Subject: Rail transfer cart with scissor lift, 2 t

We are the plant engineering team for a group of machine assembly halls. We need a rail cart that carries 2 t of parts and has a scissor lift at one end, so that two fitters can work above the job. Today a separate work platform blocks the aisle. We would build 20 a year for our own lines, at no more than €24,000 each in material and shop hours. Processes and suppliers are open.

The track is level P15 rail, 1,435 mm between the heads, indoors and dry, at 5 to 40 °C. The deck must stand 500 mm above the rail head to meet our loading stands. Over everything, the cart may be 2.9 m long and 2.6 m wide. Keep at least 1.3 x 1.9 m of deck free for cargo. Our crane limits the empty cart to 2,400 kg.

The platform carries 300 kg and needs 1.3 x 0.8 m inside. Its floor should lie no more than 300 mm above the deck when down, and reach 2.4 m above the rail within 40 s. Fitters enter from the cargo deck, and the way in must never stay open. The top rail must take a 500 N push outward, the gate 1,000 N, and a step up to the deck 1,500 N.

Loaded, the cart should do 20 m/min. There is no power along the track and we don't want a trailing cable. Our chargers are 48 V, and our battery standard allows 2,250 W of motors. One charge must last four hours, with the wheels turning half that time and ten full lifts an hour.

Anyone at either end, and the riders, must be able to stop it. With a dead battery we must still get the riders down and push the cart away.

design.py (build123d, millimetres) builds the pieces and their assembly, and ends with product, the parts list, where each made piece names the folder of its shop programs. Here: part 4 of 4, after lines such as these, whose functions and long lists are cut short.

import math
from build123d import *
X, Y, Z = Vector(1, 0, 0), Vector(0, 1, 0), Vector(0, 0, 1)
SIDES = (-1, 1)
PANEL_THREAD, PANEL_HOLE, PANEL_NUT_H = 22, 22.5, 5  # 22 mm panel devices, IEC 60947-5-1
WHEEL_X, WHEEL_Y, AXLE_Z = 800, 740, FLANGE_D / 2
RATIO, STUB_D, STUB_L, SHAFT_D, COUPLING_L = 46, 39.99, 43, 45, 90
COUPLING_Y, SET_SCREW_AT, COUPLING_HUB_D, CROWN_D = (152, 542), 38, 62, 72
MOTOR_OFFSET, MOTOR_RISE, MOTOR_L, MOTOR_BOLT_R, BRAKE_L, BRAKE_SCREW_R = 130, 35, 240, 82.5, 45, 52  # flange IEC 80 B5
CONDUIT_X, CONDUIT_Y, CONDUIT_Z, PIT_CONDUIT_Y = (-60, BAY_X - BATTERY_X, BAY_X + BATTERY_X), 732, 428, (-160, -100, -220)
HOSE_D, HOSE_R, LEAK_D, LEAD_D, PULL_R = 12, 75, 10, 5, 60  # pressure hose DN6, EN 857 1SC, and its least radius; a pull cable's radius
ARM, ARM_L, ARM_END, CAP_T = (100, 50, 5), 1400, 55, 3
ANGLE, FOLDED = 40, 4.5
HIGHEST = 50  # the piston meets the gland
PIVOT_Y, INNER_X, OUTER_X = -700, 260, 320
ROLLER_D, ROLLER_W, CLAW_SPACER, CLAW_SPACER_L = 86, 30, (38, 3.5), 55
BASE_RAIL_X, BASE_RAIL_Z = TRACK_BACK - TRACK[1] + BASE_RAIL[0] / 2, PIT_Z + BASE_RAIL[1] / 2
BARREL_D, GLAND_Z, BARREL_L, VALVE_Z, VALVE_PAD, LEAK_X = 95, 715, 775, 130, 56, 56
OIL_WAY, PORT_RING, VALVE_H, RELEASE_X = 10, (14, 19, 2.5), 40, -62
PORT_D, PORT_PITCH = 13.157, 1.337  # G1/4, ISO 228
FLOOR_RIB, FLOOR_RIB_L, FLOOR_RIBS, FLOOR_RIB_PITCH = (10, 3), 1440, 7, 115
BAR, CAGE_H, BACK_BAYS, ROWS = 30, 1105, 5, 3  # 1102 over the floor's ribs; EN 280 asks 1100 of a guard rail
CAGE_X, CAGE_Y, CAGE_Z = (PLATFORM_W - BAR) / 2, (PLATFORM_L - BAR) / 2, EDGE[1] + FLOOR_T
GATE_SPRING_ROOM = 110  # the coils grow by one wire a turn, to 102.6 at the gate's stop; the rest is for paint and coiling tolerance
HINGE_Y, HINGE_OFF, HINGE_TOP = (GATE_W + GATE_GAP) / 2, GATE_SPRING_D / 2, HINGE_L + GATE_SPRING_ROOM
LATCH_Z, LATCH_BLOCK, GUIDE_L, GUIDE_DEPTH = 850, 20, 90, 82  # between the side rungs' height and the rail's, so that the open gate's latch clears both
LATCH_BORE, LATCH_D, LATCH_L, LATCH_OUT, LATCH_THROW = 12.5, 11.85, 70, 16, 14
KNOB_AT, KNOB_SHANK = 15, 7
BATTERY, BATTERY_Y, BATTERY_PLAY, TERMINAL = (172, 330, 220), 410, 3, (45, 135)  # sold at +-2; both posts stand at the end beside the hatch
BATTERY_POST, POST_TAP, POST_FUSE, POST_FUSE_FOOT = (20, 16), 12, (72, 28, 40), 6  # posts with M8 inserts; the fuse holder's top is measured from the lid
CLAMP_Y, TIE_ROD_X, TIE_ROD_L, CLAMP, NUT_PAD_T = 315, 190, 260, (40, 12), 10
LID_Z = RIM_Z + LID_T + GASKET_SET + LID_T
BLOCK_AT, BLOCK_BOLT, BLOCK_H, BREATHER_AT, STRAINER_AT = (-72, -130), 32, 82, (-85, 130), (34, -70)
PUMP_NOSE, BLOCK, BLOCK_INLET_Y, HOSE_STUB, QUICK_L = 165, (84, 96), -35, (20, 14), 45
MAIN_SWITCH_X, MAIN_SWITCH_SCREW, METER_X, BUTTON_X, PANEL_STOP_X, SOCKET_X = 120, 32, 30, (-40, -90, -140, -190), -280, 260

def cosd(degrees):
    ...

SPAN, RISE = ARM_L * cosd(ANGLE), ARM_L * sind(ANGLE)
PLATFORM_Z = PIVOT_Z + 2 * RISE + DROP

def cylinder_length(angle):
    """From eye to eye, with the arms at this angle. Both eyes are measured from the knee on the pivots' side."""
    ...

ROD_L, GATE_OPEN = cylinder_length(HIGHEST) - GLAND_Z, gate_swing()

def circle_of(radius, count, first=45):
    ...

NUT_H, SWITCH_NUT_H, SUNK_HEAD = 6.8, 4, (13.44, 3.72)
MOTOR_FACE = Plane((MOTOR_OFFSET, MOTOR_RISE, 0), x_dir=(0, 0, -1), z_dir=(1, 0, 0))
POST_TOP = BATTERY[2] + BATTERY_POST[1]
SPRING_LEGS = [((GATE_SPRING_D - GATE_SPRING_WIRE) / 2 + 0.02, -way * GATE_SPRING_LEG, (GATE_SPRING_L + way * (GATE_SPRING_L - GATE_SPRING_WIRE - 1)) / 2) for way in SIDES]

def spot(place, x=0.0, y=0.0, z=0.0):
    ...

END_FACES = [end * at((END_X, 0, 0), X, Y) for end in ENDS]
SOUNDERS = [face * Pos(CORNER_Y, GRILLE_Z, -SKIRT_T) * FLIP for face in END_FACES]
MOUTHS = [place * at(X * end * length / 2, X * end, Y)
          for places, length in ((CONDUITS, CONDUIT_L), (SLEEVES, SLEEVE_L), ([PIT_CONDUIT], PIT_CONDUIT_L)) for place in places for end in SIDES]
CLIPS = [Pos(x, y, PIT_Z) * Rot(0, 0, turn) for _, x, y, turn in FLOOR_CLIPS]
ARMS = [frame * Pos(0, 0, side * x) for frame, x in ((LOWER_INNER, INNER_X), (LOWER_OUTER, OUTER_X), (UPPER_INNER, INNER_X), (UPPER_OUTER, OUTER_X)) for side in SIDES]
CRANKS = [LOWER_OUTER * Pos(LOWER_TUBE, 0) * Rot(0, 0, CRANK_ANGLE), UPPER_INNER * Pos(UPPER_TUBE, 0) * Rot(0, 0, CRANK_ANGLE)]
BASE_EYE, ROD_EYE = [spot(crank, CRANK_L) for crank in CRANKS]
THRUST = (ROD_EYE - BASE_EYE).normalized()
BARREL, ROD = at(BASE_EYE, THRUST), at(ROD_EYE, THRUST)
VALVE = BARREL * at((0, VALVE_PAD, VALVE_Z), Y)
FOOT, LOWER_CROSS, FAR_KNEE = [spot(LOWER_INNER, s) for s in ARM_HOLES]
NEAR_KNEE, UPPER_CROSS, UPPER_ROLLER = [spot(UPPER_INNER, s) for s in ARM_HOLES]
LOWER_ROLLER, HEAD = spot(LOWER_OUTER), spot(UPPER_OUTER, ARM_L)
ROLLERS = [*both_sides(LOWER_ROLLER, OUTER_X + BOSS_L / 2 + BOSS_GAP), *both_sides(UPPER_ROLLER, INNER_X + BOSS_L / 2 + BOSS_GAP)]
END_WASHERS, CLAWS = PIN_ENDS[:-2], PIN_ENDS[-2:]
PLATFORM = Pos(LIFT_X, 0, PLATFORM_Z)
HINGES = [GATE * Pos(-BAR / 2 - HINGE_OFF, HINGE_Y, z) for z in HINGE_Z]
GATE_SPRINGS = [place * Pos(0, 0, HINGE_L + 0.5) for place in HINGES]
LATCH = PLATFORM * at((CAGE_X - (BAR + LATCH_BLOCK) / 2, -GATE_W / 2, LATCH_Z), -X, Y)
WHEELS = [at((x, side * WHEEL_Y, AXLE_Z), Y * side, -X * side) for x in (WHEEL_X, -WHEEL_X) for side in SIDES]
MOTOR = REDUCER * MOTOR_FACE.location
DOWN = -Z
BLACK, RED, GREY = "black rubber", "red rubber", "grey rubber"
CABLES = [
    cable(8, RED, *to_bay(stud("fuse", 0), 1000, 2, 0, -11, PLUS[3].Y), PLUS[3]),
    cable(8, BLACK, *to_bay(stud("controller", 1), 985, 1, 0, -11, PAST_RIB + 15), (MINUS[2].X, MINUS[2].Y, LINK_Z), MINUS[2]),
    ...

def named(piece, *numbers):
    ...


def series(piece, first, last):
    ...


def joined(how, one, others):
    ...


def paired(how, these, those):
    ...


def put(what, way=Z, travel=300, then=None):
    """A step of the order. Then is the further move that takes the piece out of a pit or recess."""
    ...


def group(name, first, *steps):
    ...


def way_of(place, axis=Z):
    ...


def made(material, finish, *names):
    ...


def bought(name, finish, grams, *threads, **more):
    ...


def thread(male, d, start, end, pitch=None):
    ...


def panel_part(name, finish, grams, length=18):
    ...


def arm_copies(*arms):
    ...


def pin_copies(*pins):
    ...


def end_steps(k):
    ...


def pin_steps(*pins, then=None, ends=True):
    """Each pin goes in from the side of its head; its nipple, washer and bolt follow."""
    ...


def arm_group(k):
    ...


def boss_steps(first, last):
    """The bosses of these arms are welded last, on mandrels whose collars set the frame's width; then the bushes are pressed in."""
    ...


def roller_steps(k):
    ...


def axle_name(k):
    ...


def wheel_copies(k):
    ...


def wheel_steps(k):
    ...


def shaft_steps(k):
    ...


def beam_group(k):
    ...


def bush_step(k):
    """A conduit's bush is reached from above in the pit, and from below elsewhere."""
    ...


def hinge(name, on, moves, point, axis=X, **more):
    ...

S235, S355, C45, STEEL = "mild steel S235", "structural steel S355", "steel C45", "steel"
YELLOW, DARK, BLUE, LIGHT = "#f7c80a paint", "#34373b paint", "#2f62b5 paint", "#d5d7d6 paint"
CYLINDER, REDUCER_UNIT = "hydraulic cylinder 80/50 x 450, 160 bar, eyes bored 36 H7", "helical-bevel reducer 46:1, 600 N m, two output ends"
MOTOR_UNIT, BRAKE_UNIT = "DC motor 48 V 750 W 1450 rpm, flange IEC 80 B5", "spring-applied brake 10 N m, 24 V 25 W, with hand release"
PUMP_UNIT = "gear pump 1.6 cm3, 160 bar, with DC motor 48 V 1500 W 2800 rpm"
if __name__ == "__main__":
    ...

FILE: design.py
    BEARING, HINGE = "spherical roller bearing 22211, 55 x 100 x 25", "weld-on hinge 16 x 70, with a long pin for a closing spring"
    COUPLING_UNIT = "flex-rigid gear coupling for a floating shaft, one crowned hub and one rigid hub, 40 mm bores, 600 N m"
    STANDARD = {"Hatch screw": "ISO10642 M6x16", "Pin bolt": "ISO4017 M10x20", "Valve screw": "ISO4762 M6x50", "Cover screw": "ISO4762 M6x20",
                "Set screw": "ISO4026 M8x10", "Housing bolt": "ISO4017 M16x50", "Motor bolt": "ISO4017 M10x25", "Brake screw": "ISO4762 M6x55",
                "Lock nut": "ISO7040 M8", "Reducer bolt": "ISO4017 M12x35", "Tray bolt": "ISO4017 M10x20",
                "Tie rod": f"ROD M8x{TIE_ROD_L}", "Tank bolt": "ISO4017 M8x16", "Lid screw": "ISO4762 M6x20", "Pump screw": "ISO4762 M8x16",
                "Block screw": "ISO4762 M8x90", "Box bolt": "ISO4017 M8x20", "Device screw": "ISO4762 M5x10", "Rail screw": "ISO4762 M5x6",
                "Button screw": "ISO7380 M6x10", "Clip screw": "ISO7380 M6x8", "Hinge bolt": "ISO4017 M8x16", "Clamp washer": "ISO7089 M8", "Post screw": "ISO4762 M8x16"}
    CLIP_SIZES = {"Hose clip": HOSE_D, "Leak hose clip": LEAK_D, "Cable clip": LEAD_D}
    SKIRTS = ["End skirt-1", "End skirt-2", "Side skirt-1", "Panel skirt-1"]
    CAGE_FRAME = ["Back rail-1", *series("Side rail", 1, 2), *series("Front rail", 1, 2), *series("Cage post", 1, 12)]
    RUNGS = [*series("Front rung", 1, 2), *series("Side rung", 1, 4), *series("Back rung", 1, 10), *series("Side rung", 5, 8), *series("Front rung", 3, 4)]
    RUNG_COUNTS = (("Back rung", 10), ("Side rung", 8), ("Front rung", 4))
    SILLS = {"Front rung-5": 1, "Back rung-11": 4, "Back rung-12": 8, "Front rung-6": 11}  # each with the first of its two posts
    RAILS_AT_POSTS = [*named("Front rail", 1, 1), "Side rail-1", *["Back rail-1"] * (BACK_BAYS + 1), "Side rail-2", *named("Front rail", 2, 2)]
    PLATFORM_FRAME = [*series("Platform side", 1, 2), *series("Platform end", 1, 2), *series("Joist", 1, 2), *series("Cross joist", 1, 3)]
    RIBS, RAIL_DEVICES = series("Floor rib", 1, FLOOR_RIBS), [*series("Relay", 1, 3), "Terminal block-1", "Logic module-1", "Safety relay-1"]
    BARREL_PARTS, ROD_PARTS = ["Cylinder barrel-1", "Cylinder gland-1", "Rod seal-1", "Rod wiper-1"], ["Cylinder rod-1", "Rod eye-1", "Piston-1", "Piston seal-1"]
    LOWERED, RAISED = [cylinder_length(angle) - cylinder_length(ANGLE) for angle in (FOLDED, HIGHEST)]
    FOLD = [FOLDED - ANGLE, HIGHEST - ANGLE]
    OPENS, SHUTS = [2 * FOLD[0] - 1, 2 * FOLD[1] + 1], [-2 * FOLD[1] - 1, 1 - 2 * FOLD[0]]
    RUN = [ARM_L * cosd(HIGHEST) - SPAN - 1, ARM_L * cosd(FOLDED) - SPAN + 1]
    PLATFORM_MIDDLE = spot(PLATFORM, z=CAGE_Z)

    product = {
        "name": "Rail transfer cart with scissor lift, 2 t",
        "yearly": 20,
        "pieces": {
            **made(S235, YELLOW, "Deck", "End skirt", "Side skirt", "Panel skirt", "Step tread", "Step gusset", "Hatch cover", "Sounder ring", "Outer web",
                   "Outrigger", "Pit floor", "Pit beam", "Conduit", "Pit conduit", "Sleeve", "Base rail", "Track", "Rest post", "Arm cap", "End washer",
                   "Platform side", "Platform end", "Joist", "Cross joist", "Runner", "Rail cap", "Platform floor", "Floor rib", "Back rail", "Side rail",
                   "Front rail", "Back rung", "Side rung", "Front rung", "Gate stile", "Gate rail", "Gate bar", "Gate rung", "Gate stop",
                   "Latch guide", "Latch keeper", "Prop guide", "Pin stop", "Sensor pad", "Claw", "Claw spacer", "Harness lug"),
            **made(S355, YELLOW, "Arm", "Arm tie", "Lower tube", "Upper tube", "Boss", "Foot lug", "Head lug", "Cylinder lug", "Cage post"),
            **made(S235, DARK, "Hatch ledge", "Beam sole", "Inner web", "Diaphragm", "Bearing pad", "Cross beam", "Bearer", "Bay rib", "Deck rib", "Tray bar",
                   "Drive plate", "Nut pad", "Tray", "Battery frame", "Tank shell", "Tank end", "Drain end", "Tank rim", "Tank lid"),
            **made(S235, BLUE, "Hood", "Hood plate"),
            **made(S235, LIGHT, "Box shell", "Box wall", "Control panel"),
            **made(S235, "zinc steel", "Mounting plate", "Housing shim", "Pressure pipe"),
            **made("wear steel 450 HB", YELLOW, "Wear strip"),
            **made("alloy steel 42CrMo4", YELLOW, "Long pin", "Short pin", "Roller pin", "Claw pin"),
            **made(C45, YELLOW, "Roller"),
            **made(C45, "blackened steel", "Drive axle", "Idler axle", "Drive shaft", "Wheel spacer"),
            **made(C45, DARK, "Blind cover", "Seal cover"),
            **made(C45, "zinc steel", "Maintenance pin", "Latch bolt"),
            **made("alloy steel 42CrMo4", DARK, "Wheel"),
            **made("ductile iron", DARK, "Housing"),
            **made("phosphor bronze", "phosphor bronze", "Bush", "Roller bush"),
            **made("stainless steel 304", "stainless steel", "Latch spring"),
            **made("rubber NBR", BLACK, "Tank gasket"),
            **made("phenolic laminate", "#6b4226 plastic", "Battery clamp"),
            **{piece: {"bought": name} for piece, name in STANDARD.items()},
            **{piece: bought(f"wedge-lock washer pair DIN 25201 M{d}, wide", "zinc steel", grams)
               for piece, d, grams in (("Pin washer", 10, 5), ("Tray washer", 10, 5), ("Reducer washer", 12, 10), ("Housing washer", 16, 13))},
            "Thrust washer": bought("bronze thrust washer 30 x 48 x 1.5", "bronze", 14, material="bronze"),
            "Conduit bush": bought("push-in cable grommet for 42.4 mm conduit", BLACK, 4, material="rubber EPDM"),
            "Rib grommet": bought("push-in cable grommet for a 40 mm hole", BLACK, 4, material="rubber EPDM"),
            "Grommet": bought("push-in cable grommet for a 22.5 mm hole", BLACK, 3, material="rubber EPDM"),
            **{piece: bought(f"lined P-clip DIN 3016, {d} mm", "zinc steel", 6) for piece, d in CLIP_SIZES.items()},
            "Hose tie": bought("hose tie with stand-off, 8 mm", "yellow plastic", 5, material="PA6", flexible=True),
            "Grease nipple": bought("grease nipple DIN 71412 A M8 x 1", "zinc steel", 5, thread(True, 8, [0, 0, 0], [0, 0, -5.5], 1)),
            "Cylinder barrel": bought(CYLINDER, YELLOW, 14500, thread(False, 86, [0, 0, BARREL_L - 20], [0, 0, GLAND_Z], 2),
                                      *[thread(False, 6, [0, VALVE_PAD, VALVE_Z + j * 22], [0, VALVE_PAD - 12, VALVE_Z + j * 22]) for j in SIDES]),
            "Cylinder gland": bought(CYLINDER, YELLOW, 2300, thread(True, 86, [0, 0, BARREL_L - 20], [0, 0, GLAND_Z], 2)),
            "Rod seal": bought(CYLINDER, "blue plastic", 10, material="TPU"),
            "Rod wiper": bought(CYLINDER, BLACK, 7, material="TPU"),
            "Cylinder rod": bought(CYLINDER, "chrome", 10100, thread(True, 36, [0, 0, -ROD_L], [0, 0, -ROD_L - 50], 2)),
            "Rod eye": bought(CYLINDER, YELLOW, 2200),
            "Piston": bought(CYLINDER, STEEL, 1450, thread(False, 36, [0, 0, 0], [0, 0, -50], 2)),
            "Piston seal": bought(CYLINDER, "blue plastic", 17, material="TPU"),
            "Lowering valve": bought("lowering valve 24 V 20 W, normally closed, with velocity fuse and pull-cable release, G1/4", YELLOW, 1300,
                                     thread(False, PORT_D, [0, 0, VALVE_H], [0, 0, VALVE_H - 11], PORT_PITCH)),
            "Pressure sensor": bought("pressure sensor 160 bar, 0 to 10 V, 24 V 0.5 W, G1/4", "stainless steel", 80, thread(True, PORT_D, [0, 0, 0], [0, 0, -9], PORT_PITCH)),
            "Angle sensor": bought("tilt sensor 0 to 60 degrees, 0 to 10 V, 24 V 0.5 W", "black plastic", 90, material="PBT-GF30"),
            "Pull handle": panel_part("pull handle with return spring, for a 5 mm pull cable, 22 mm", "red plastic", 90),
            "Port ring": bought("O-ring 14 x 2.5", BLACK, 1, material="rubber NBR"),
            "Hinge pin": bought(HINGE, YELLOW, 355, thread(False, 8, [0, 0, HINGE_TOP], [0, 0, HINGE_TOP - 18])),
            "Hinge socket": bought(HINGE, YELLOW, 90),
            "Hinge washer": bought("washer ISO 7093 M8", "zinc steel", 6),
            # Each is wound 110 degrees with the gate shut: the two close it with 5.5 N m, and take 12 N m at full opening.
            "Gate spring": bought("torsion spring, wire 4 x 28, 24 coils, 25 N mm a degree", YELLOW, 185, material="spring steel"),
            "Dowel": bought("dowel pin ISO 8734 10 x 28", STEEL, 17),
            "Latch knob": bought("thumb knob with M5 stud", YELLOW, 20, thread(True, 5, [0, 0, 0], [0, 0, -9])),
            "Wheel key": bought("parallel key DIN 6885 A 18 x 11 x 80", STEEL, 118),
            "Shaft key": bought("parallel key DIN 6885 A 12 x 8 x 36", STEEL, 25),
            "Housing seal": bought("shaft seal DIN 3760 70 x 90 x 10", BLACK, 35, material="rubber NBR"),
            "Cover seal": bought("shaft seal DIN 3760 50 x 72 x 8", BLACK, 25, material="rubber NBR"),
            "Bearing inner": bought(BEARING, STEEL, 450),
            "Bearing outer": bought(BEARING, STEEL, 380),
            "Circlip": bought("circlip DIN 471 55 x 2", "blackened steel", 12, material="spring steel", flexible=True),
            **{piece: bought(COUPLING_UNIT, DARK, grams, thread(False, 8, [-COUPLING_HUB_D / 2, 0, end * SET_SCREW_AT], [-20, 0, end * SET_SCREW_AT]))
               for piece, grams, end in (("Coupling", 2100, 1), ("Coupling hub", 670, -1))},
            "Reducer case": bought(REDUCER_UNIT, "#3b566e paint", 21000, *[
                thread(False, 10, spot(MOTOR_FACE.location, x, y), spot(MOTOR_FACE.location, x, y, -16)) for x, y in circle_of(MOTOR_BOLT_R, 4)], material="cast iron"),
            "Reducer output": bought(REDUCER_UNIT, STEEL, 7000),
            "Reducer input": bought(REDUCER_UNIT, STEEL, 550),
            "Travel motor": bought(MOTOR_UNIT, "#3b566e paint", 13000, *[thread(False, 6, [x, y, MOTOR_L], [x, y, MOTOR_L - 14]) for x, y in circle_of(BRAKE_SCREW_R, 3, 30)]),
            "Motor rotor": bought(MOTOR_UNIT, "copper", 5000),
            "Brake": bought(BRAKE_UNIT, "blackened steel", 2600),
            "Brake disc": bought(BRAKE_UNIT, "dark grey plastic", 200),
            "Battery": bought("sealed lead-acid battery 12 V 100 Ah, both posts at one end", "#202124 plastic", 30500, *[
                thread(False, 8, *[(i * TERMINAL[0], -TERMINAL[1], POST_TOP - depth) for depth in (0, POST_TAP)]) for i in SIDES], material="ABS"),
            "Post fuse": bought("fuse 125 A 70 V, breaking 6 kA, in a shrouded holder for an M8 battery post", "red plastic", 110, material="PBT-GF30 V0"),
            "Terminal boot": bought("insulating boot for a 20 mm battery post", BLACK, 6, material="rubber EPDM"),
            "Pump": bought(PUMP_UNIT, "#202124 paint", 13500),
            "Inlet ring": bought(PUMP_UNIT, BLACK, 1, material="rubber NBR"),
            "Return ring": bought("O-ring 20 x 2.5", BLACK, 1, material="rubber NBR"),
            "Port washer": bought("sealing washer 22 x 32 x 2", BLACK, 1, material="rubber NBR"),
            # 3 L/min lowers the platform at 36 mm/s from the top, and at 77 mm/s onto the rest posts.
            "Valve block": bought("valve block with check valve, 120 bar relief valve, pump-piloted drain valve, 3 L/min flow regulator, gauge and two coupling stubs", "aluminium", 2200, *[
                thread(True, HOSE_STUB[0], *[(-BLOCK[0] / 2 - out, y - BLOCK_AT[1], BASE_RAIL_Z - LID_Z) for out in (0, HOSE_STUB[1])], 1.5) for y in PIT_CONDUIT_Y[:2]],
                material="aluminium"),
            "Quick coupling": bought("self-sealing screw coupling DN6, 250 bar, hose half", "zinc steel", 110,
                                     thread(False, HOSE_STUB[0], [0, 0, 1 - HOSE_STUB[1]], [0, 0, 0], 1.5)),
            "Breather": panel_part("filler breather with dipstick M22 x 1.5", "black plastic", 90),
            "Strainer": panel_part("suction strainer with bulkhead pipe M22 x 1.5", "zinc steel", 260),
            "Drain cock": panel_part("drain cock M22 x 1.5", "brass", 160),
            "Motor controller": bought("DC motor controller 48 V 100 A, reversing", "aluminium", 1700, material="aluminium"),
            "Fuse": bought("fuse 100 A 80 V in its holder", "clear", 160, material="PC"),
            "Fuse block": bought("two-way fuse block 58 V with blade fuses 10 A and 25 A", "black plastic", 60, material="PBT-GF30 V0"),
            "Antenna": panel_part("low-profile antenna 433 MHz with coaxial lead, 22 mm", "black plastic", 45),
            "Contactor": bought("DC contactor 48 V 100 A, coil 24 V 8 W", "black plastic", 450, material="PBT-GF30 V0"),
            "Converter": bought("DC converter 48 V to 24 V 10 A", "aluminium", 380, material="aluminium"),
            "Radio receiver": bought("radio remote receiver 24 V 3 W with stop contact", "yellow plastic", 500, material="PA6-GF30"),
            "Handset": bought("radio remote handset with stop button and hook", "#f08a1c plastic", 220, material="PA6-GF30"),
            "Mounting rail": bought("top-hat rail EN 60715 35 x 7.5", "zinc steel", 45),
            "Relay": bought("relay 24 V 8 A with clip-on socket", "blue plastic", 70, material="PA6"),
            "Terminal block": bought("clip-on terminal block 24 V 16 A, 30 ways", "grey plastic", 130, material="PA6"),
            "Logic module": bought("programmable logic module 24 V 4 W, 12 inputs of which 4 analogue, 8 relay outputs 5 A", "grey plastic", 260, material="PC-ABS V0"),
            "Safety relay": bought("two-channel safety relay 24 V 2 W, contacts 6 A", "yellow plastic", 180, material="PA6"),
            "Key switch": panel_part("key switch 24 V 3 A, panel or radio, one selector contact, 22 mm", "black plastic", 60),
            "Cable gland": panel_part("cable gland M22 x 1.5 for two cables", "grey plastic", 15, 12),
            "Main switch": bought("battery main switch 48 V 125 A", "red plastic", 330, *[
                thread(False, 6, [0, j * MAIN_SWITCH_SCREW, 0], [0, j * MAIN_SWITCH_SCREW, -10]) for j in SIDES], material="PBT-GF30 V0"),
            "Battery meter": panel_part("battery meter 48 V, 22 mm", "black plastic", 40),
            "Push button": panel_part("push button 24 V 3 A, 22 mm", "green plastic", 35),
            "Charging socket": panel_part("charging socket 60 V 20 A with cap, 22 mm", "black plastic", 60),
            "Stop button": panel_part("emergency stop button 24 V 3 A, two contacts normally closed, 22 mm", "red plastic", 55),
            "Distance sensor": panel_part("laser distance sensor 24 V 2 W", "black plastic", 150),
            "Sounder": bought("sounder with flashing lamp 24 V 7 W, 105 dB", "#7a1a12 plastic", 380, material="ABS"),
            "Lift switch": bought("inductive proximity switch M18, 8 mm range, PNP, 24 V 0.2 W", "nickel", 65, thread(True, 18, [0, 0, 22], [0, 0, -22], 1)),
            "Switch nut": bought("lock nut M18 x 1", "nickel", 8, thread(False, 18, [0, 0, 0], [0, 0, SWITCH_NUT_H], 1)),
            "Ring nut": bought("lock nut M22 x 1.5", "nickel", 10, thread(False, PANEL_THREAD, [0, 0, 0], [0, 0, PANEL_NUT_H], 1.5)),
        },
        "bodies": {  # a fork's pin is locked to its lug; a pin that lies in two bushes floats, and is listed with one of the links
            "frame": ["Deck-1"],
            "lower inner": [*arm_copies(1, 2), *series("Arm tie", 1, 2), "Sensor pad-1", "Angle sensor-1", *series("Device screw", 19, 20)],
            "lower outer": [*arm_copies(3, 4), "Lower tube-1", *series("Cylinder lug", 1, 2), "Pin stop-5", *pin_copies(1, 2, 3, 4, 13, 15, 16),
                            *named("Thrust washer", 1, 2, 3, 4, 9, 10)],
            "upper inner": [*arm_copies(5, 6), "Arm tie-3", "Upper tube-1", *series("Cylinder lug", 3, 4), "Pin stop-6", *pin_copies(14), *named("Thrust washer", 11, 12)],
            "upper outer 1": [*arm_copies(7), *pin_copies(5, 7), *named("Thrust washer", 5, 7)],
            "upper outer 2": [*arm_copies(8), *pin_copies(6, 8), *named("Thrust washer", 6, 8)],
            **{f"roller {k}": [f"Roller-{k}", f"Roller bush-{k}"] for k in range(1, 5)},
            **{f"claw {k}": [*pin_copies(16 + k), f"Claw spacer-{k}"] for k in (1, 2)},
            "barrel": [*BARREL_PARTS, "Bush-25", "Port ring-1", "Lowering valve-1", "Pressure sensor-1", *series("Valve screw", 1, 2), *series("Hose tie", 1, 2)],
            "rod": [*ROD_PARTS, "Bush-26"],
            "platform": [*PLATFORM_FRAME, *series("Runner", 1, 2), *series("Head lug", 1, 4), "Platform floor-1", *RIBS, *CAGE_FRAME, *RUNGS, *SILLS, "Gate stop-1",
                         *series("Wear strip", 1, 2), *series("Rail cap", 1, 2), *series("Harness lug", 1, 2), "Latch keeper-1", *series("Pin stop", 3, 4), *pin_copies(11, 12),
                         *[name for piece in ("Hinge pin", "Gate spring", "Hinge washer", "Hinge bolt") for name in series(piece, 1, 2)]],
            "gate": [*series("Gate stile", 1, 2), *series("Gate rail", 1, 2), "Gate bar-1", *series("Gate rung", 1, 4), *series("Hinge socket", 1, 2),
                     "Latch guide-1", "Latch spring-1"],
            "latch": ["Latch bolt-1", "Latch knob-1"],
            "drive axle": [*wheel_copies(1), *wheel_copies(2), *series("Drive shaft", 1, 2), *series("Coupling", 1, 4), *series("Shaft key", 1, 8),
                           *series("Coupling hub", 1, 4), *series("Set screw", 1, 8), "Reducer output-1"],  # one body, though each shaft tilts a little in its two meshes
            "idler 1": wheel_copies(3),
            "idler 2": wheel_copies(4),
            "rotor": ["Motor rotor-1", "Reducer input-1", "Brake disc-1"],
        },
        "joins": [  # MAG fillet welds; butt welds at the mitres and caps
            *joined("weld", "Deck-1", [*SKIRTS, "Hatch ledge-1", *series("Outer web", 1, 2), *series("Inner web", 1, 2), "Pit beam-1", *series("Cross beam", 1, 2),
                                       *series("Bay rib", 1, 2), *series("Deck rib", 1, 2)]),
            *[j for end in SKIRTS[:2] for j in joined("weld", end, [*SKIRTS[2:], *series("Outer web", 1, 2), *series("Beam sole", 1, 2)])],
            *paired("weld", series("Sounder ring", 1, 2), SKIRTS), *paired("weld", series("Hood", 1, 2), series("Hood plate", 1, 2)),
            *joined("weld", "Side skirt-1", ["Step tread-1", *series("Step gusset", 1, 2)]), *joined("weld", "Step tread-1", series("Step gusset", 1, 2)),
            *[j for k in (1, 2) for j in (
                *joined("weld", f"Beam sole-{k}", [f"Inner web-{k}", f"Outer web-{k}", *named("Bearing pad", 2 * k - 1, 2 * k, 2 * k + 3, 2 * k + 4)]),
                *joined("weld", f"Inner web-{k}", [*series("Diaphragm", 3 * k - 2, 3 * k), *series("Conduit", 3 * k - 2, 3 * k),
                                                *series("Cross beam", 1, 2), "Pit floor-1", "Pit beam-1"]),
                *joined("weld", f"Outer web-{k}", [*series("Diaphragm", 3 * k - 2, 3 * k), *series("Outrigger", 4 * k - 3, 4 * k), "Pit floor-1", "Pit beam-1"]),
                *joined("weld", SKIRTS[1 + k], series("Outrigger", 4 * k - 3, 4 * k)),
                *joined("weld", f"Cross beam-{k}", [*series("Bearer", 1, 2), *series("Deck rib", 1, 2), f"Sleeve-{k}"]),
                *joined("weld", f"Bay rib-{k}", ["Pit beam-1", "Cross beam-1"]), [f"Bearer-{k}", "Drive plate-1", "weld"], [f"Track-{k}", f"Base rail-{k}", "weld"],
                [f"Prop guide-{k}", f"Track-{k}", "weld"], [f"Maintenance pin-{k}", f"Track-{k}", "rests"])],
            *joined("weld", "Pit floor-1", ["End skirt-2", "Pit beam-1", *series("Base rail", 1, 2), *series("Rest post", 1, 2), *series("Foot lug", 1, 4)]),
            *joined("weld", "Pit beam-1", [*series("Conduit", 7, 8), "Pit conduit-1", "Tray bar-1"]), ["Tray bar-2", "Cross beam-1", "weld"],
            ["Pit conduit-1", "Base rail-1", "weld"],
            *paired("press", series("Grommet", 1, 7), [*named("Outrigger", 7, 8, 2, 1), *named("Outer web", 2, 2), "Inner web-2"]),
            *paired("press", series("Rib grommet", 1, 4), named("Bay rib", 1, 2, 2, 2)), *paired("press", series("Terminal boot", 1, 4), series("Battery", 1, 4)),
            *joined("tie", "Cylinder barrel-1", series("Hose tie", 1, 2)),
            *[j for k, way in enumerate([*series("Conduit", 1, 8), *series("Sleeve", 1, 2), "Pit conduit-1"], 1)
              for j in joined("press", way, series("Conduit bush", 2 * k - 1, 2 * k))],
            ["Hatch cover-1", "Deck-1", "rests"],  # taken off for service; in use, four screws hold it flush in the hatch
            *[j for k in range(1, 9) for j in joined("weld", f"Arm-{k}", [*series("Arm cap", 2 * k - 1, 2 * k), *series("Boss", 3 * k - 2, 3 * k)])],
            *paired("press", series("Bush", 1, 26), [*series("Boss", 1, 24), "Cylinder barrel-1", "Rod eye-1"]),
            *paired("press", series("Roller bush", 1, 4), series("Roller", 1, 4)), ["Sensor pad-1", "Arm-1", "weld"],
            *paired("weld", series("Pin stop", 1, 6), [*named("Foot lug", 1, 4), *named("Head lug", 1, 4), *named("Cylinder lug", 1, 3)]),
            *[j for member, first in (("Arm tie-1", 1), ("Arm tie-2", 1), ("Lower tube-1", 3), ("Arm tie-3", 5), ("Upper tube-1", 5))
              for j in joined("weld", member, series("Arm", first, first + 1))],
            *joined("weld", "Lower tube-1", series("Cylinder lug", 1, 2)), *joined("weld", "Upper tube-1", series("Cylinder lug", 3, 4)),
            *[j for k in (1, 2) for j in (
                *joined("weld", f"Platform end-{k}", [*series("Platform side", 1, 2), *series("Joist", 1, 2)]),
                *joined("weld", f"Joist-{k}", [*series("Cross joist", 1, 3), f"Runner-{k}", *series("Head lug", 2 * k - 1, 2 * k)]),
                *joined("weld", f"Gate rail-{k}", [*series("Gate stile", 1, 2), "Gate bar-1"]), *joined("weld", f"Gate stile-{k}", series("Gate rung", 2 * k - 1, 2 * k)))],
            *joined("weld", "Platform floor-1", [*PLATFORM_FRAME, *RIBS, *series("Cage post", 1, 12)]),
            *joined("weld", "Back rail-1", series("Side rail", 1, 2)), *paired("weld", series("Cage post", 1, 12), RAILS_AT_POSTS),
            *paired("weld", series("Front rail", 1, 2), series("Side rail", 1, 2)), *paired("weld", series("Rail cap", 1, 2), series("Front rail", 1, 2)),
            *paired("weld", series("Wear strip", 1, 2), series("Runner", 1, 2)),
            *[j for k, rung in enumerate(RUNGS) for j in joined("weld", rung, series("Cage post", k // 2 + 1, k // 2 + 2))],
            *[j for sill, k in SILLS.items() for j in joined("weld", sill, series("Cage post", k, k + 1))],
            *joined("weld", "Gate bar-1", series("Gate rung", 1, 4)), *joined("weld", "Cage post-1", ["Gate stop-1", "Latch keeper-1"]),
            ["Latch guide-1", "Gate stile-1", "weld"], *paired("weld", series("Harness lug", 1, 2), named("Cage post", 5, 8)),
            *joined("weld", "Cage post-12", series("Hinge pin", 1, 2)), *joined("weld", "Gate stile-2", series("Hinge socket", 1, 2)),
            *[j for k in range(1, 5) for j in joined("press", axle_name(k), [f"Wheel-{k}", f"Wheel key-{k}", *series("Bearing inner", 2 * k - 1, 2 * k)])],
            *[j for k in range(1, 5) for j in joined("snap", axle_name(k), series("Circlip", 2 * k - 1, 2 * k))],
            *paired("press", series("Housing seal", 1, 8), series("Housing", 1, 8)), *paired("press", series("Cover seal", 1, 2), series("Seal cover", 1, 2)),
            *paired("press", series("Dowel", 1, 8), series("Housing", 1, 8)),
            *[[f"Wheel spacer-{k}", axle_name(k), "glue"] for k in range(1, 5)],  # retaining compound, which also shuts the way under the seal
            *joined("weld", "Tank shell-1", ["Tank end-1", "Drain end-1", "Tank rim-1"]), *joined("weld", "Tank rim-1", ["Tank end-1", "Drain end-1"]),
            *joined("weld", "Tray-1", [*series("Battery frame", 1, 2), *series("Nut pad", 1, 8)]), ["Inlet ring-1", "Pump-1", "press"],
            *joined("crimp", "Pressure pipe-1", ["Pump-1", "Valve block-1"]),  # the unions' cutting rings
            ["Handset-1", "Hatch cover-1", "rests"],
            *joined("press", "Cylinder gland-1", ["Rod seal-1", "Rod wiper-1"]), ["Piston seal-1", "Piston-1", "press"], ["Rod eye-1", "Cylinder rod-1", "weld"],
            *joined("weld", "Box shell-1", series("Box wall", 1, 2)), *joined("snap", "Mounting rail-1", RAIL_DEVICES),
        ],
        "joints": [  # the piston and the rest posts end the stroke; the pivots and claws that follow it have no stops, and their ranges a little to spare
            hinge("travel", "frame", "drive axle", (WHEEL_X, 0, AXLE_Z), Y),
            hinge("rotor", "frame", "rotor", MOTOR.position),
            *[hinge(f"idler {k}", "frame", f"idler {k}", WHEELS[k + 1].position, Y) for k in (1, 2)],
            hinge("foot", "frame", "lower inner", FOOT, range=FOLD),
            hinge("lower cross", "lower inner", "lower outer", LOWER_CROSS, range=SHUTS),
            *[hinge(f"far knee {k}", "lower inner", f"upper outer {k}", FAR_KNEE + X * SIDES[k - 1] * OUTER_X, range=SHUTS) for k in (1, 2)],
            hinge("near knee", "lower outer", "upper inner", NEAR_KNEE, range=OPENS),
            hinge("head", "upper outer 1", "platform", HEAD - X * OUTER_X, range=[FOLD[0] - 1, FOLD[1] + 1]),
            hinge("cylinder eye", "lower outer", "barrel", BASE_EYE, range=[-10, 10]),
            {"name": "lift", "type": "slide", "on": "barrel", "moves": "rod", "at": spot(BARREL, z=GLAND_Z), "axis": THRUST, "range": [LOWERED, RAISED]},
            *[hinge(f"roller {k}", "lower outer" if k <= 2 else "upper inner", f"roller {k}", spot(ROLLERS[k - 1], z=ROLLER_W / 2)) for k in range(1, 5)],
            *[{"name": f"claw {k}", "type": "slide", "on": "platform", "moves": f"claw {k}", "at": CLAWS[k - 1].position, "axis": Y, "range": RUN} for k in (1, 2)],
            hinge("gate", "platform", "gate", HINGES[0].position, -Z, range=[0, GATE_OPEN], after={"latch": LATCH_THROW}, holds_by=["Latch bolt-1", "Latch keeper-1"]),
            {"name": "latch", "type": "slide", "on": "gate", "moves": "latch", "at": spot(LATCH, KNOB_AT), "axis": Y, "range": [0, LATCH_THROW]},
        ],
        "loops": [
            *[{"between": ["upper inner", f"upper outer {k}"], "at": UPPER_CROSS + X * SIDES[k - 1] * OUTER_X, "axis": X} for k in (1, 2)],
            {"between": ["platform", "upper outer 2"], "at": HEAD + X * OUTER_X, "axis": X},
            {"between": ["upper inner", "rod"], "at": ROD_EYE, "axis": X},
            *[{"between": ["upper inner", f"claw {k}"], "at": UPPER_ROLLER + X * SIDES[k - 1] * INNER_X, "axis": X} for k in (1, 2)],
            *[{"between": ["frame", f"roller {k}"], "type": "slot", "at": spot(ROLLERS[k - 1], z=ROLLER_W / 2), "axis": X, "along": Y} for k in (1, 2)],
        ],

        "stops": [
            {"joint": "lift", "at": LOWERED, "between": ["Arm-3", "Rest post-1"]}, {"joint": "lift", "at": RAISED, "between": ["Piston-1", "Cylinder gland-1"]},
            {"joint": "gate", "at": 0, "between": ["Gate stile-1", "Gate stop-1"]}, {"joint": "gate", "at": GATE_OPEN, "between": ["Gate stile-1", "Side rail-2"]},
            *[{"joint": "latch", "at": end, "between": ["Latch knob-1", "Latch guide-1"]} for end in (0, LATCH_THROW)],
        ],
        "couples": [{"follows": "rotor", "drive": "travel", "ratio": RATIO, "between": ["Reducer input-1", "Reducer output-1"], "unit": True}],
        "springs": [{"copy": "Latch spring-1", "from": ["gate", spot(LATCH, GUIDE_DEPTH)], "to": ["latch", spot(LATCH, LATCH_L - LATCH_OUT)]},
                    *[{"copy": f"Gate spring-{k}", "from": ["platform", spot(place, *SPRING_LEGS[0])], "to": ["gate", spot(place, *SPRING_LEGS[1])]}
                      for k, place in enumerate(GATE_SPRINGS, 1)]],
        "rolls": {"along": X, "wheels": [["travel", "Wheel-1"], ["travel", "Wheel-2"], ["idler 1", "Wheel-3"], ["idler 2", "Wheel-4"]], "driven_by": "travel"},
        "drives": [
            # 750 W at 1450 rpm is 4.9 N m; through 46:1 at 90 % that is 205 N m at 31.5 rpm, or 25 m/min on the tread.
            {"joint": "travel", "by": ["Travel motor-1", "Motor rotor-1"], "rated": 205, "peak": 410, "speed": 189, "brake": True},
            # 110 bar on the 80 bore is 55 kN, the relief valve's 120 bar 60 kN and 1.1 kW at the motor; 4.5 L/min moves the rod 15 mm/s.
            {"joint": "lift", "by": ["Cylinder barrel-1", "Cylinder rod-1"], "rated": 55000, "peak": 60000, "speed": 15, "brake": True},
        ],
        "tools": [{"on": "Platform floor-1", "at": PLATFORM_MIDDLE, "payload_kg": 300}],  # two people and their tools
        "carries": [{"on": ["Deck-1"], "newtons": 19600}, {"on": ["Platform floor-1"], "newtons": 2950}],
        "cables": CABLES,
        "order": [
            # Screws without a lock washer or lock nut are set in thread locker, which also seals the tank lid's holes; it isn't listed
            # The frame is welded and painted first, then stands on trestles.
            beam_group(1), beam_group(2), {"put": ["@beam 1"]}, put(series("Cross beam", 1, 2)), put("@beam 2", Y), put("Pit floor-1"), put("Pit beam-1"),
            put(series("Sleeve", 1, 2), X, 130), put(series("Bearer", 1, 2)), put([*series("Bay rib", 1, 2), *series("Deck rib", 1, 2)]),
            put(["Drive plate-1", *series("Tray bar", 1, 2)], DOWN), put(series("Base rail", 1, 2)), put(series("Conduit", 7, 8), X, 280),
            put("Pit conduit-1", -X, 1100),
            put([*series("Track", 1, 2), *series("Rest post", 1, 2), *series("Foot lug", 1, 4)]), put([*series("Prop guide", 1, 2), *series("Pin stop", 1, 2)]),
            put(series("Outrigger", 1, 8)),
            put("Side skirt-1", -Y), put("Panel skirt-1", Y), put("Step tread-1", -Y), put(series("Step gusset", 1, 2), -Y),
            *[step for k in (1, 2) for step in (group(f"end {k}", f"End skirt-{k}", put(f"Sounder ring-{k}", way_of(SOUNDERS[k - 1]), 30)),
                                                put(f"@end {k}", way_of(END_FACES[k - 1])))],
            group("deck", "Deck-1", put("Hatch ledge-1", DOWN, 30)), put("@deck"),
            *[bush_step(k) for k in range(1, len(MOUTHS) + 1)], put(series("Grommet", 1, 2), X, 25, DOWN * 350), put(series("Grommet", 3, 4), -X, 25, DOWN * 350),
            put(series("Grommet", 5, 6), Y, 25, DOWN * 350), put("Grommet-7", -Y, 25, DOWN * 350),
            put("Rib grommet-1", Y, 20, DOWN * 350), put(series("Rib grommet", 2, 4), -Y, 20, DOWN * 350),
            put(["Hose clip-1", "Leak hose clip-1", *series("Cable clip", 1, 4)]), put(series("Clip screw", 1, len(CLIPS))),
            # The batteries go up on their tray, and the power unit goes down through the hatch.
            group("tray", "Tray-1", put(series("Battery frame", 1, 2), Z, 30), put(series("Nut pad", 1, 8), DOWN, 25), put(series("Tie rod", 1, 4)),
                  put(series("Battery", 1, 4)), put(series("Battery clamp", 1, 2), Z, 30), put(series("Clamp washer", 1, 4), Z, 25), put(series("Lock nut", 1, 4), Z, 25),
                  put([*series("Post fuse", 1, 4), *series("Terminal boot", 1, 4)], Z, 25), put(series("Post screw", 1, 4), Z, 40)),
            put("@tray", DOWN, 420), put(series("Tray washer", 1, 8), DOWN, 20), put(series("Tray bolt", 1, 8), DOWN, 30),
            group("pump", ["Pump-1", "Inlet ring-1"], put("Pressure pipe-1", -Y, 30), put("Valve block-1", -X, 30)),
            group("lid", "Tank lid-1", put("Port washer-3", DOWN, 20), put("Strainer-1", DOWN, 60), put("Ring nut-15", Z, 50),
                  put("Return ring-1", Z, 20), put("@pump", Z, 120), put([*series("Pump screw", 1, 4), *series("Block screw", 1, 2)], Z, 100)),
            group("tank", "Tank shell-1", put("Drain end-1", -Y, 30), put("Tank end-1", Y, 30), put("Tank rim-1", Z, 30), put("Port washer-1", -Y, 20),
                  put("Drain cock-1", -Y, 30), put("Ring nut-14", Y, 25), put("Tank gasket-1", Z, 30), put("@lid", Z, 140), put(series("Lid screw", 1, 8), Z, 30)),
            put("@tank", Z, 380), put(series("Tank bolt", 1, 4), Z, 380), put("Port washer-2", Z, 220), put("Breather-1", Z, 320),
            {"put": series("Quick coupling", 1, 2), "path": [-X * 16, Z * 90, X * 35, Z * 300]},
            # Running gear, offered up from below.
            group("drive line", ["Reducer case-1", "Reducer output-1", "Reducer input-1"], *shaft_steps(1), *shaft_steps(2),
                  put(["Travel motor-1", "Motor rotor-1"], -X, 60), put(series("Motor bolt", 1, 4), -X, 30), put(["Brake-1", "Brake disc-1"], -X, 30),
                  put(series("Brake screw", 1, 3), -X, 60)),
            put("@drive line", DOWN), wheel_steps(3), put("@wheel set 3", DOWN), wheel_steps(4), put("@wheel set 4", DOWN),
            put([*series("Housing washer", 1, 16), *series("Reducer washer", 1, 4)], DOWN, 20), put([*series("Housing bolt", 1, 16), *series("Reducer bolt", 1, 4)], DOWN, 50),
            # Electrics.
            group("box", "Box shell-1", put("Box wall-1", DOWN, 30), put("Box wall-2", Z, 30)), put("@box", Y, 260),
            group("board", "Mounting plate-1", put(["Motor controller-1", "Fuse-1", "Fuse block-1", *series("Contactor", 1, 2)], Y, 30),
                  put(["Converter-1", "Radio receiver-1", "Mounting rail-1"], Y, 30), put([*series("Device screw", 1, 14), *series("Rail screw", 1, 2)], Y, 20),
                  put(RAIL_DEVICES, Y, 20)),
            put("@board", Y, 260), put(series("Box bolt", 1, 4), Y, 30), put("Cable gland-1", X, 20), put("Ring nut-13", -X, 20),
            group("panel", "Control panel-1", put(["Battery meter-1", *series("Push button", 1, 4), "Stop button-3", "Charging socket-1", "Antenna-1", "Key switch-1"], Y, 50),
                  put([*series("Ring nut", 5, 12), "Ring nut-16"], -Y, 45), put("Main switch-1", -Y, 40), put(series("Button screw", 5, 6), Y, 15)),
            put("@panel", Y, 80), put(series("Button screw", 7, 12), Y, 15),
            put(series("Pull handle", 1, 2), Y, 50), put(series("Ring nut", 17, 18), -Y, 45, DOWN * 350),
            *[step for k, out in ((1, X), (2, -X)) for step in (
                group(f"hood {k}", f"Hood plate-{k}", put(f"Hood-{k}", out, 20), put(f"Distance sensor-{k}", out, 110), put(f"Ring nut-{k}", -out, 25)),
                put(f"@hood {k}", out, 30), put(series("Button screw", 2 * k - 1, 2 * k), out, 15), put(f"Stop button-{k}", out, 50), put(f"Ring nut-{2 + k}", -out, 45),
                put(f"Sounder-{k}", -out, 30, DOWN * 350), put(series("Device screw", 13 + 2 * k, 14 + 2 * k), -out, 100, DOWN * 350))],
            put(series("Lift switch", 1, 2), X, 100, Z * 300), put(series("Switch nut", 1, 2), X, 70, Z * 300), put(series("Switch nut", 3, 4), -X, 40, Z * 300),
            # The scissor frames are welded, reamed and bushed aside, then stacked and pinned.
            *[arm_group(k) for k in range(1, 9)],
            group("lower outer", "@arm 3", put("Lower tube-1", X, 30), put("@arm 4", X, 30), put(series("Cylinder lug", 1, 2), way_of(CRANKS[0], X), 50),
                  put("Pin stop-5", -X, 20), *boss_steps(3, 4), *roller_steps(1), *roller_steps(2)),
            put("@lower outer", -Y, 400, Z * 300),
            group("lower inner", "@arm 1", put("Sensor pad-1", X, 20), put(series("Arm tie", 1, 2), X, 30), put("@arm 2", X, 30), *boss_steps(1, 2),
                  put("Angle sensor-1", X, 30, way_of(ARMS[0], Y) * 150), put(series("Device screw", 19, 20), X, 30, way_of(ARMS[0], Y) * 150)),
            put("@lower inner", Z, 1200), *pin_steps(9, 10, then=Z * 300), put(series("Thrust washer", 1, 2), Z, 120), *pin_steps(1, 2),
            group("cylinder", [*BARREL_PARTS, *ROD_PARTS], put(series("Bush", 25, 26), X, 70), put("Port ring-1", way_of(VALVE), 20), put("Lowering valve-1", way_of(VALVE), 20),
                  put(series("Valve screw", 1, 2), way_of(VALVE), 60), put("Pressure sensor-1", way_of(VALVE), 20)),
            put("@cylinder", THRUST, 1300), *pin_steps(13, then=Z * 1000), {"put": series("Hose tie", 1, 2), "in_place": "tied"},
            group("upper inner", "@arm 5", put(["Arm tie-3", "Upper tube-1"], X, 30), put("@arm 6", X, 30), put(series("Cylinder lug", 3, 4), way_of(CRANKS[1], X), 50),
                  put("Pin stop-6", -X, 20), *boss_steps(5, 6), *roller_steps(3), *roller_steps(4)),
            put("@upper inner", -Y, 200, Z * 600), put(series("Thrust washer", 3, 4), Z, 120), *pin_steps(3, 4, 14),
            *[step for k in (1, 2) for step in (
                put(named("Thrust washer", 4 + k, 6 + k), X * SIDES[k - 1], 20), group(f"upper outer {k}", f"@arm {6 + k}", *boss_steps(6 + k, 6 + k)),
                put(f"@upper outer {k}", X * SIDES[k - 1], 100), *pin_steps(4 + k, 6 + k))],
            # Platform, cage and gate. The keeper is welded on to suit the bolt.
            group("gate", "Gate rail-1", put([*series("Gate stile", 1, 2), "Gate bar-1"], X, 50), put(series("Gate rung", 1, 4), X, 50),
                  put("Gate rail-2", Z, 50), put("Latch guide-1", -X, 20), put("Latch spring-1", -Y, 120), put("Latch bolt-1", -Y, 90), put("Latch knob-1", -X, 20)),
            group("platform", "Platform side-1", put(series("Platform end", 1, 2), Z, 60), put("Platform side-2", Z, 60), put(series("Joist", 1, 2), Z, 60),
                  put(series("Cross joist", 1, 3), Z, 60), put([*series("Runner", 1, 2), *series("Head lug", 1, 4)], DOWN, 60), put(series("Pin stop", 3, 4), DOWN, 90),
                  put(series("Wear strip", 1, 2), DOWN, 20), put("Platform floor-1", Z, 30), put([*RIBS, *series("Cage post", 1, 12)], Z, 50),
                  put(list(SILLS), Z, CAGE_H), *[put(series(piece, 1, count)[row::2], Z, 800) for row in (0, 1) for piece, count in RUNG_COUNTS],
                  put("Back rail-1", Z, 50), put(series("Side rail", 1, 2), Z, 50), put(series("Front rail", 1, 2), Z, 50), put("Rail cap-1", Y, 20), put("Rail cap-2", -Y, 20),
                  put("Gate stop-1", X, 20), put(series("Harness lug", 1, 2), X, 60), put("@gate", -X, 60, Z * 1250), *[put([f"Hinge pin-{k}", f"Hinge socket-{k}"], -X, 30) for k in (1, 2)],
                  put("Latch keeper-1", Z, 300), put(series("Gate spring", 1, 2), Z, GATE_SPRING_ROOM + 10),
                  put(series("Hinge washer", 1, 2), Z, 20, -X * 100), put(series("Hinge bolt", 1, 2), Z, 25, -X * 100)),
            put("@platform"), *pin_steps(11, 12), *[step for k in (1, 2) for step in (put(f"Claw spacer-{k}", X * SIDES[k - 1], 60), *end_steps(16 + k))],
            put(series("Maintenance pin", 1, 2), Z, 400), put(series("Hatch screw", 1, 4), Z, 20), put("Hatch cover-1", Z, 30), put("Handset-1", Z, 8, -Y * 80),
        ],
        "show": [
            {"move": {"lift": LOWERED}, "seconds": 2},
            {"move": {"latch": LATCH_THROW}, "seconds": 0.3}, {"move": {"gate": 95}, "seconds": 0.6}, {"move": {"gate": 0}, "seconds": 0.6},
            {"move": {"latch": 0}, "seconds": 0.3},
            {"move": {"travel": 400}, "seconds": 1.6}, {"move": {"lift": RAISED}, "seconds": 2.2},
        ],
        "spec": {
            "grams": 2100000,
            "size": [None, None, PLATFORM_Z + CAGE_Z + CAGE_H], "volts": 48, "watts": 2250, "run_hours": 4,
            "loads": [{"on": "Back rail-1", "newtons": 500, "way": -X}, {"on": "Gate rail-2", "newtons": 1000, "way": X},
                      {"on": "Step tread-1", "newtons": 1500, "way": DOWN}],
            "flows": [{"of": "hydraulic oil", "bar": 120, "in": spot(VALVE, 45, 0, 20), "out": spot(BARREL, z=VALVE_Z), "bore": 8}],
        },
    }
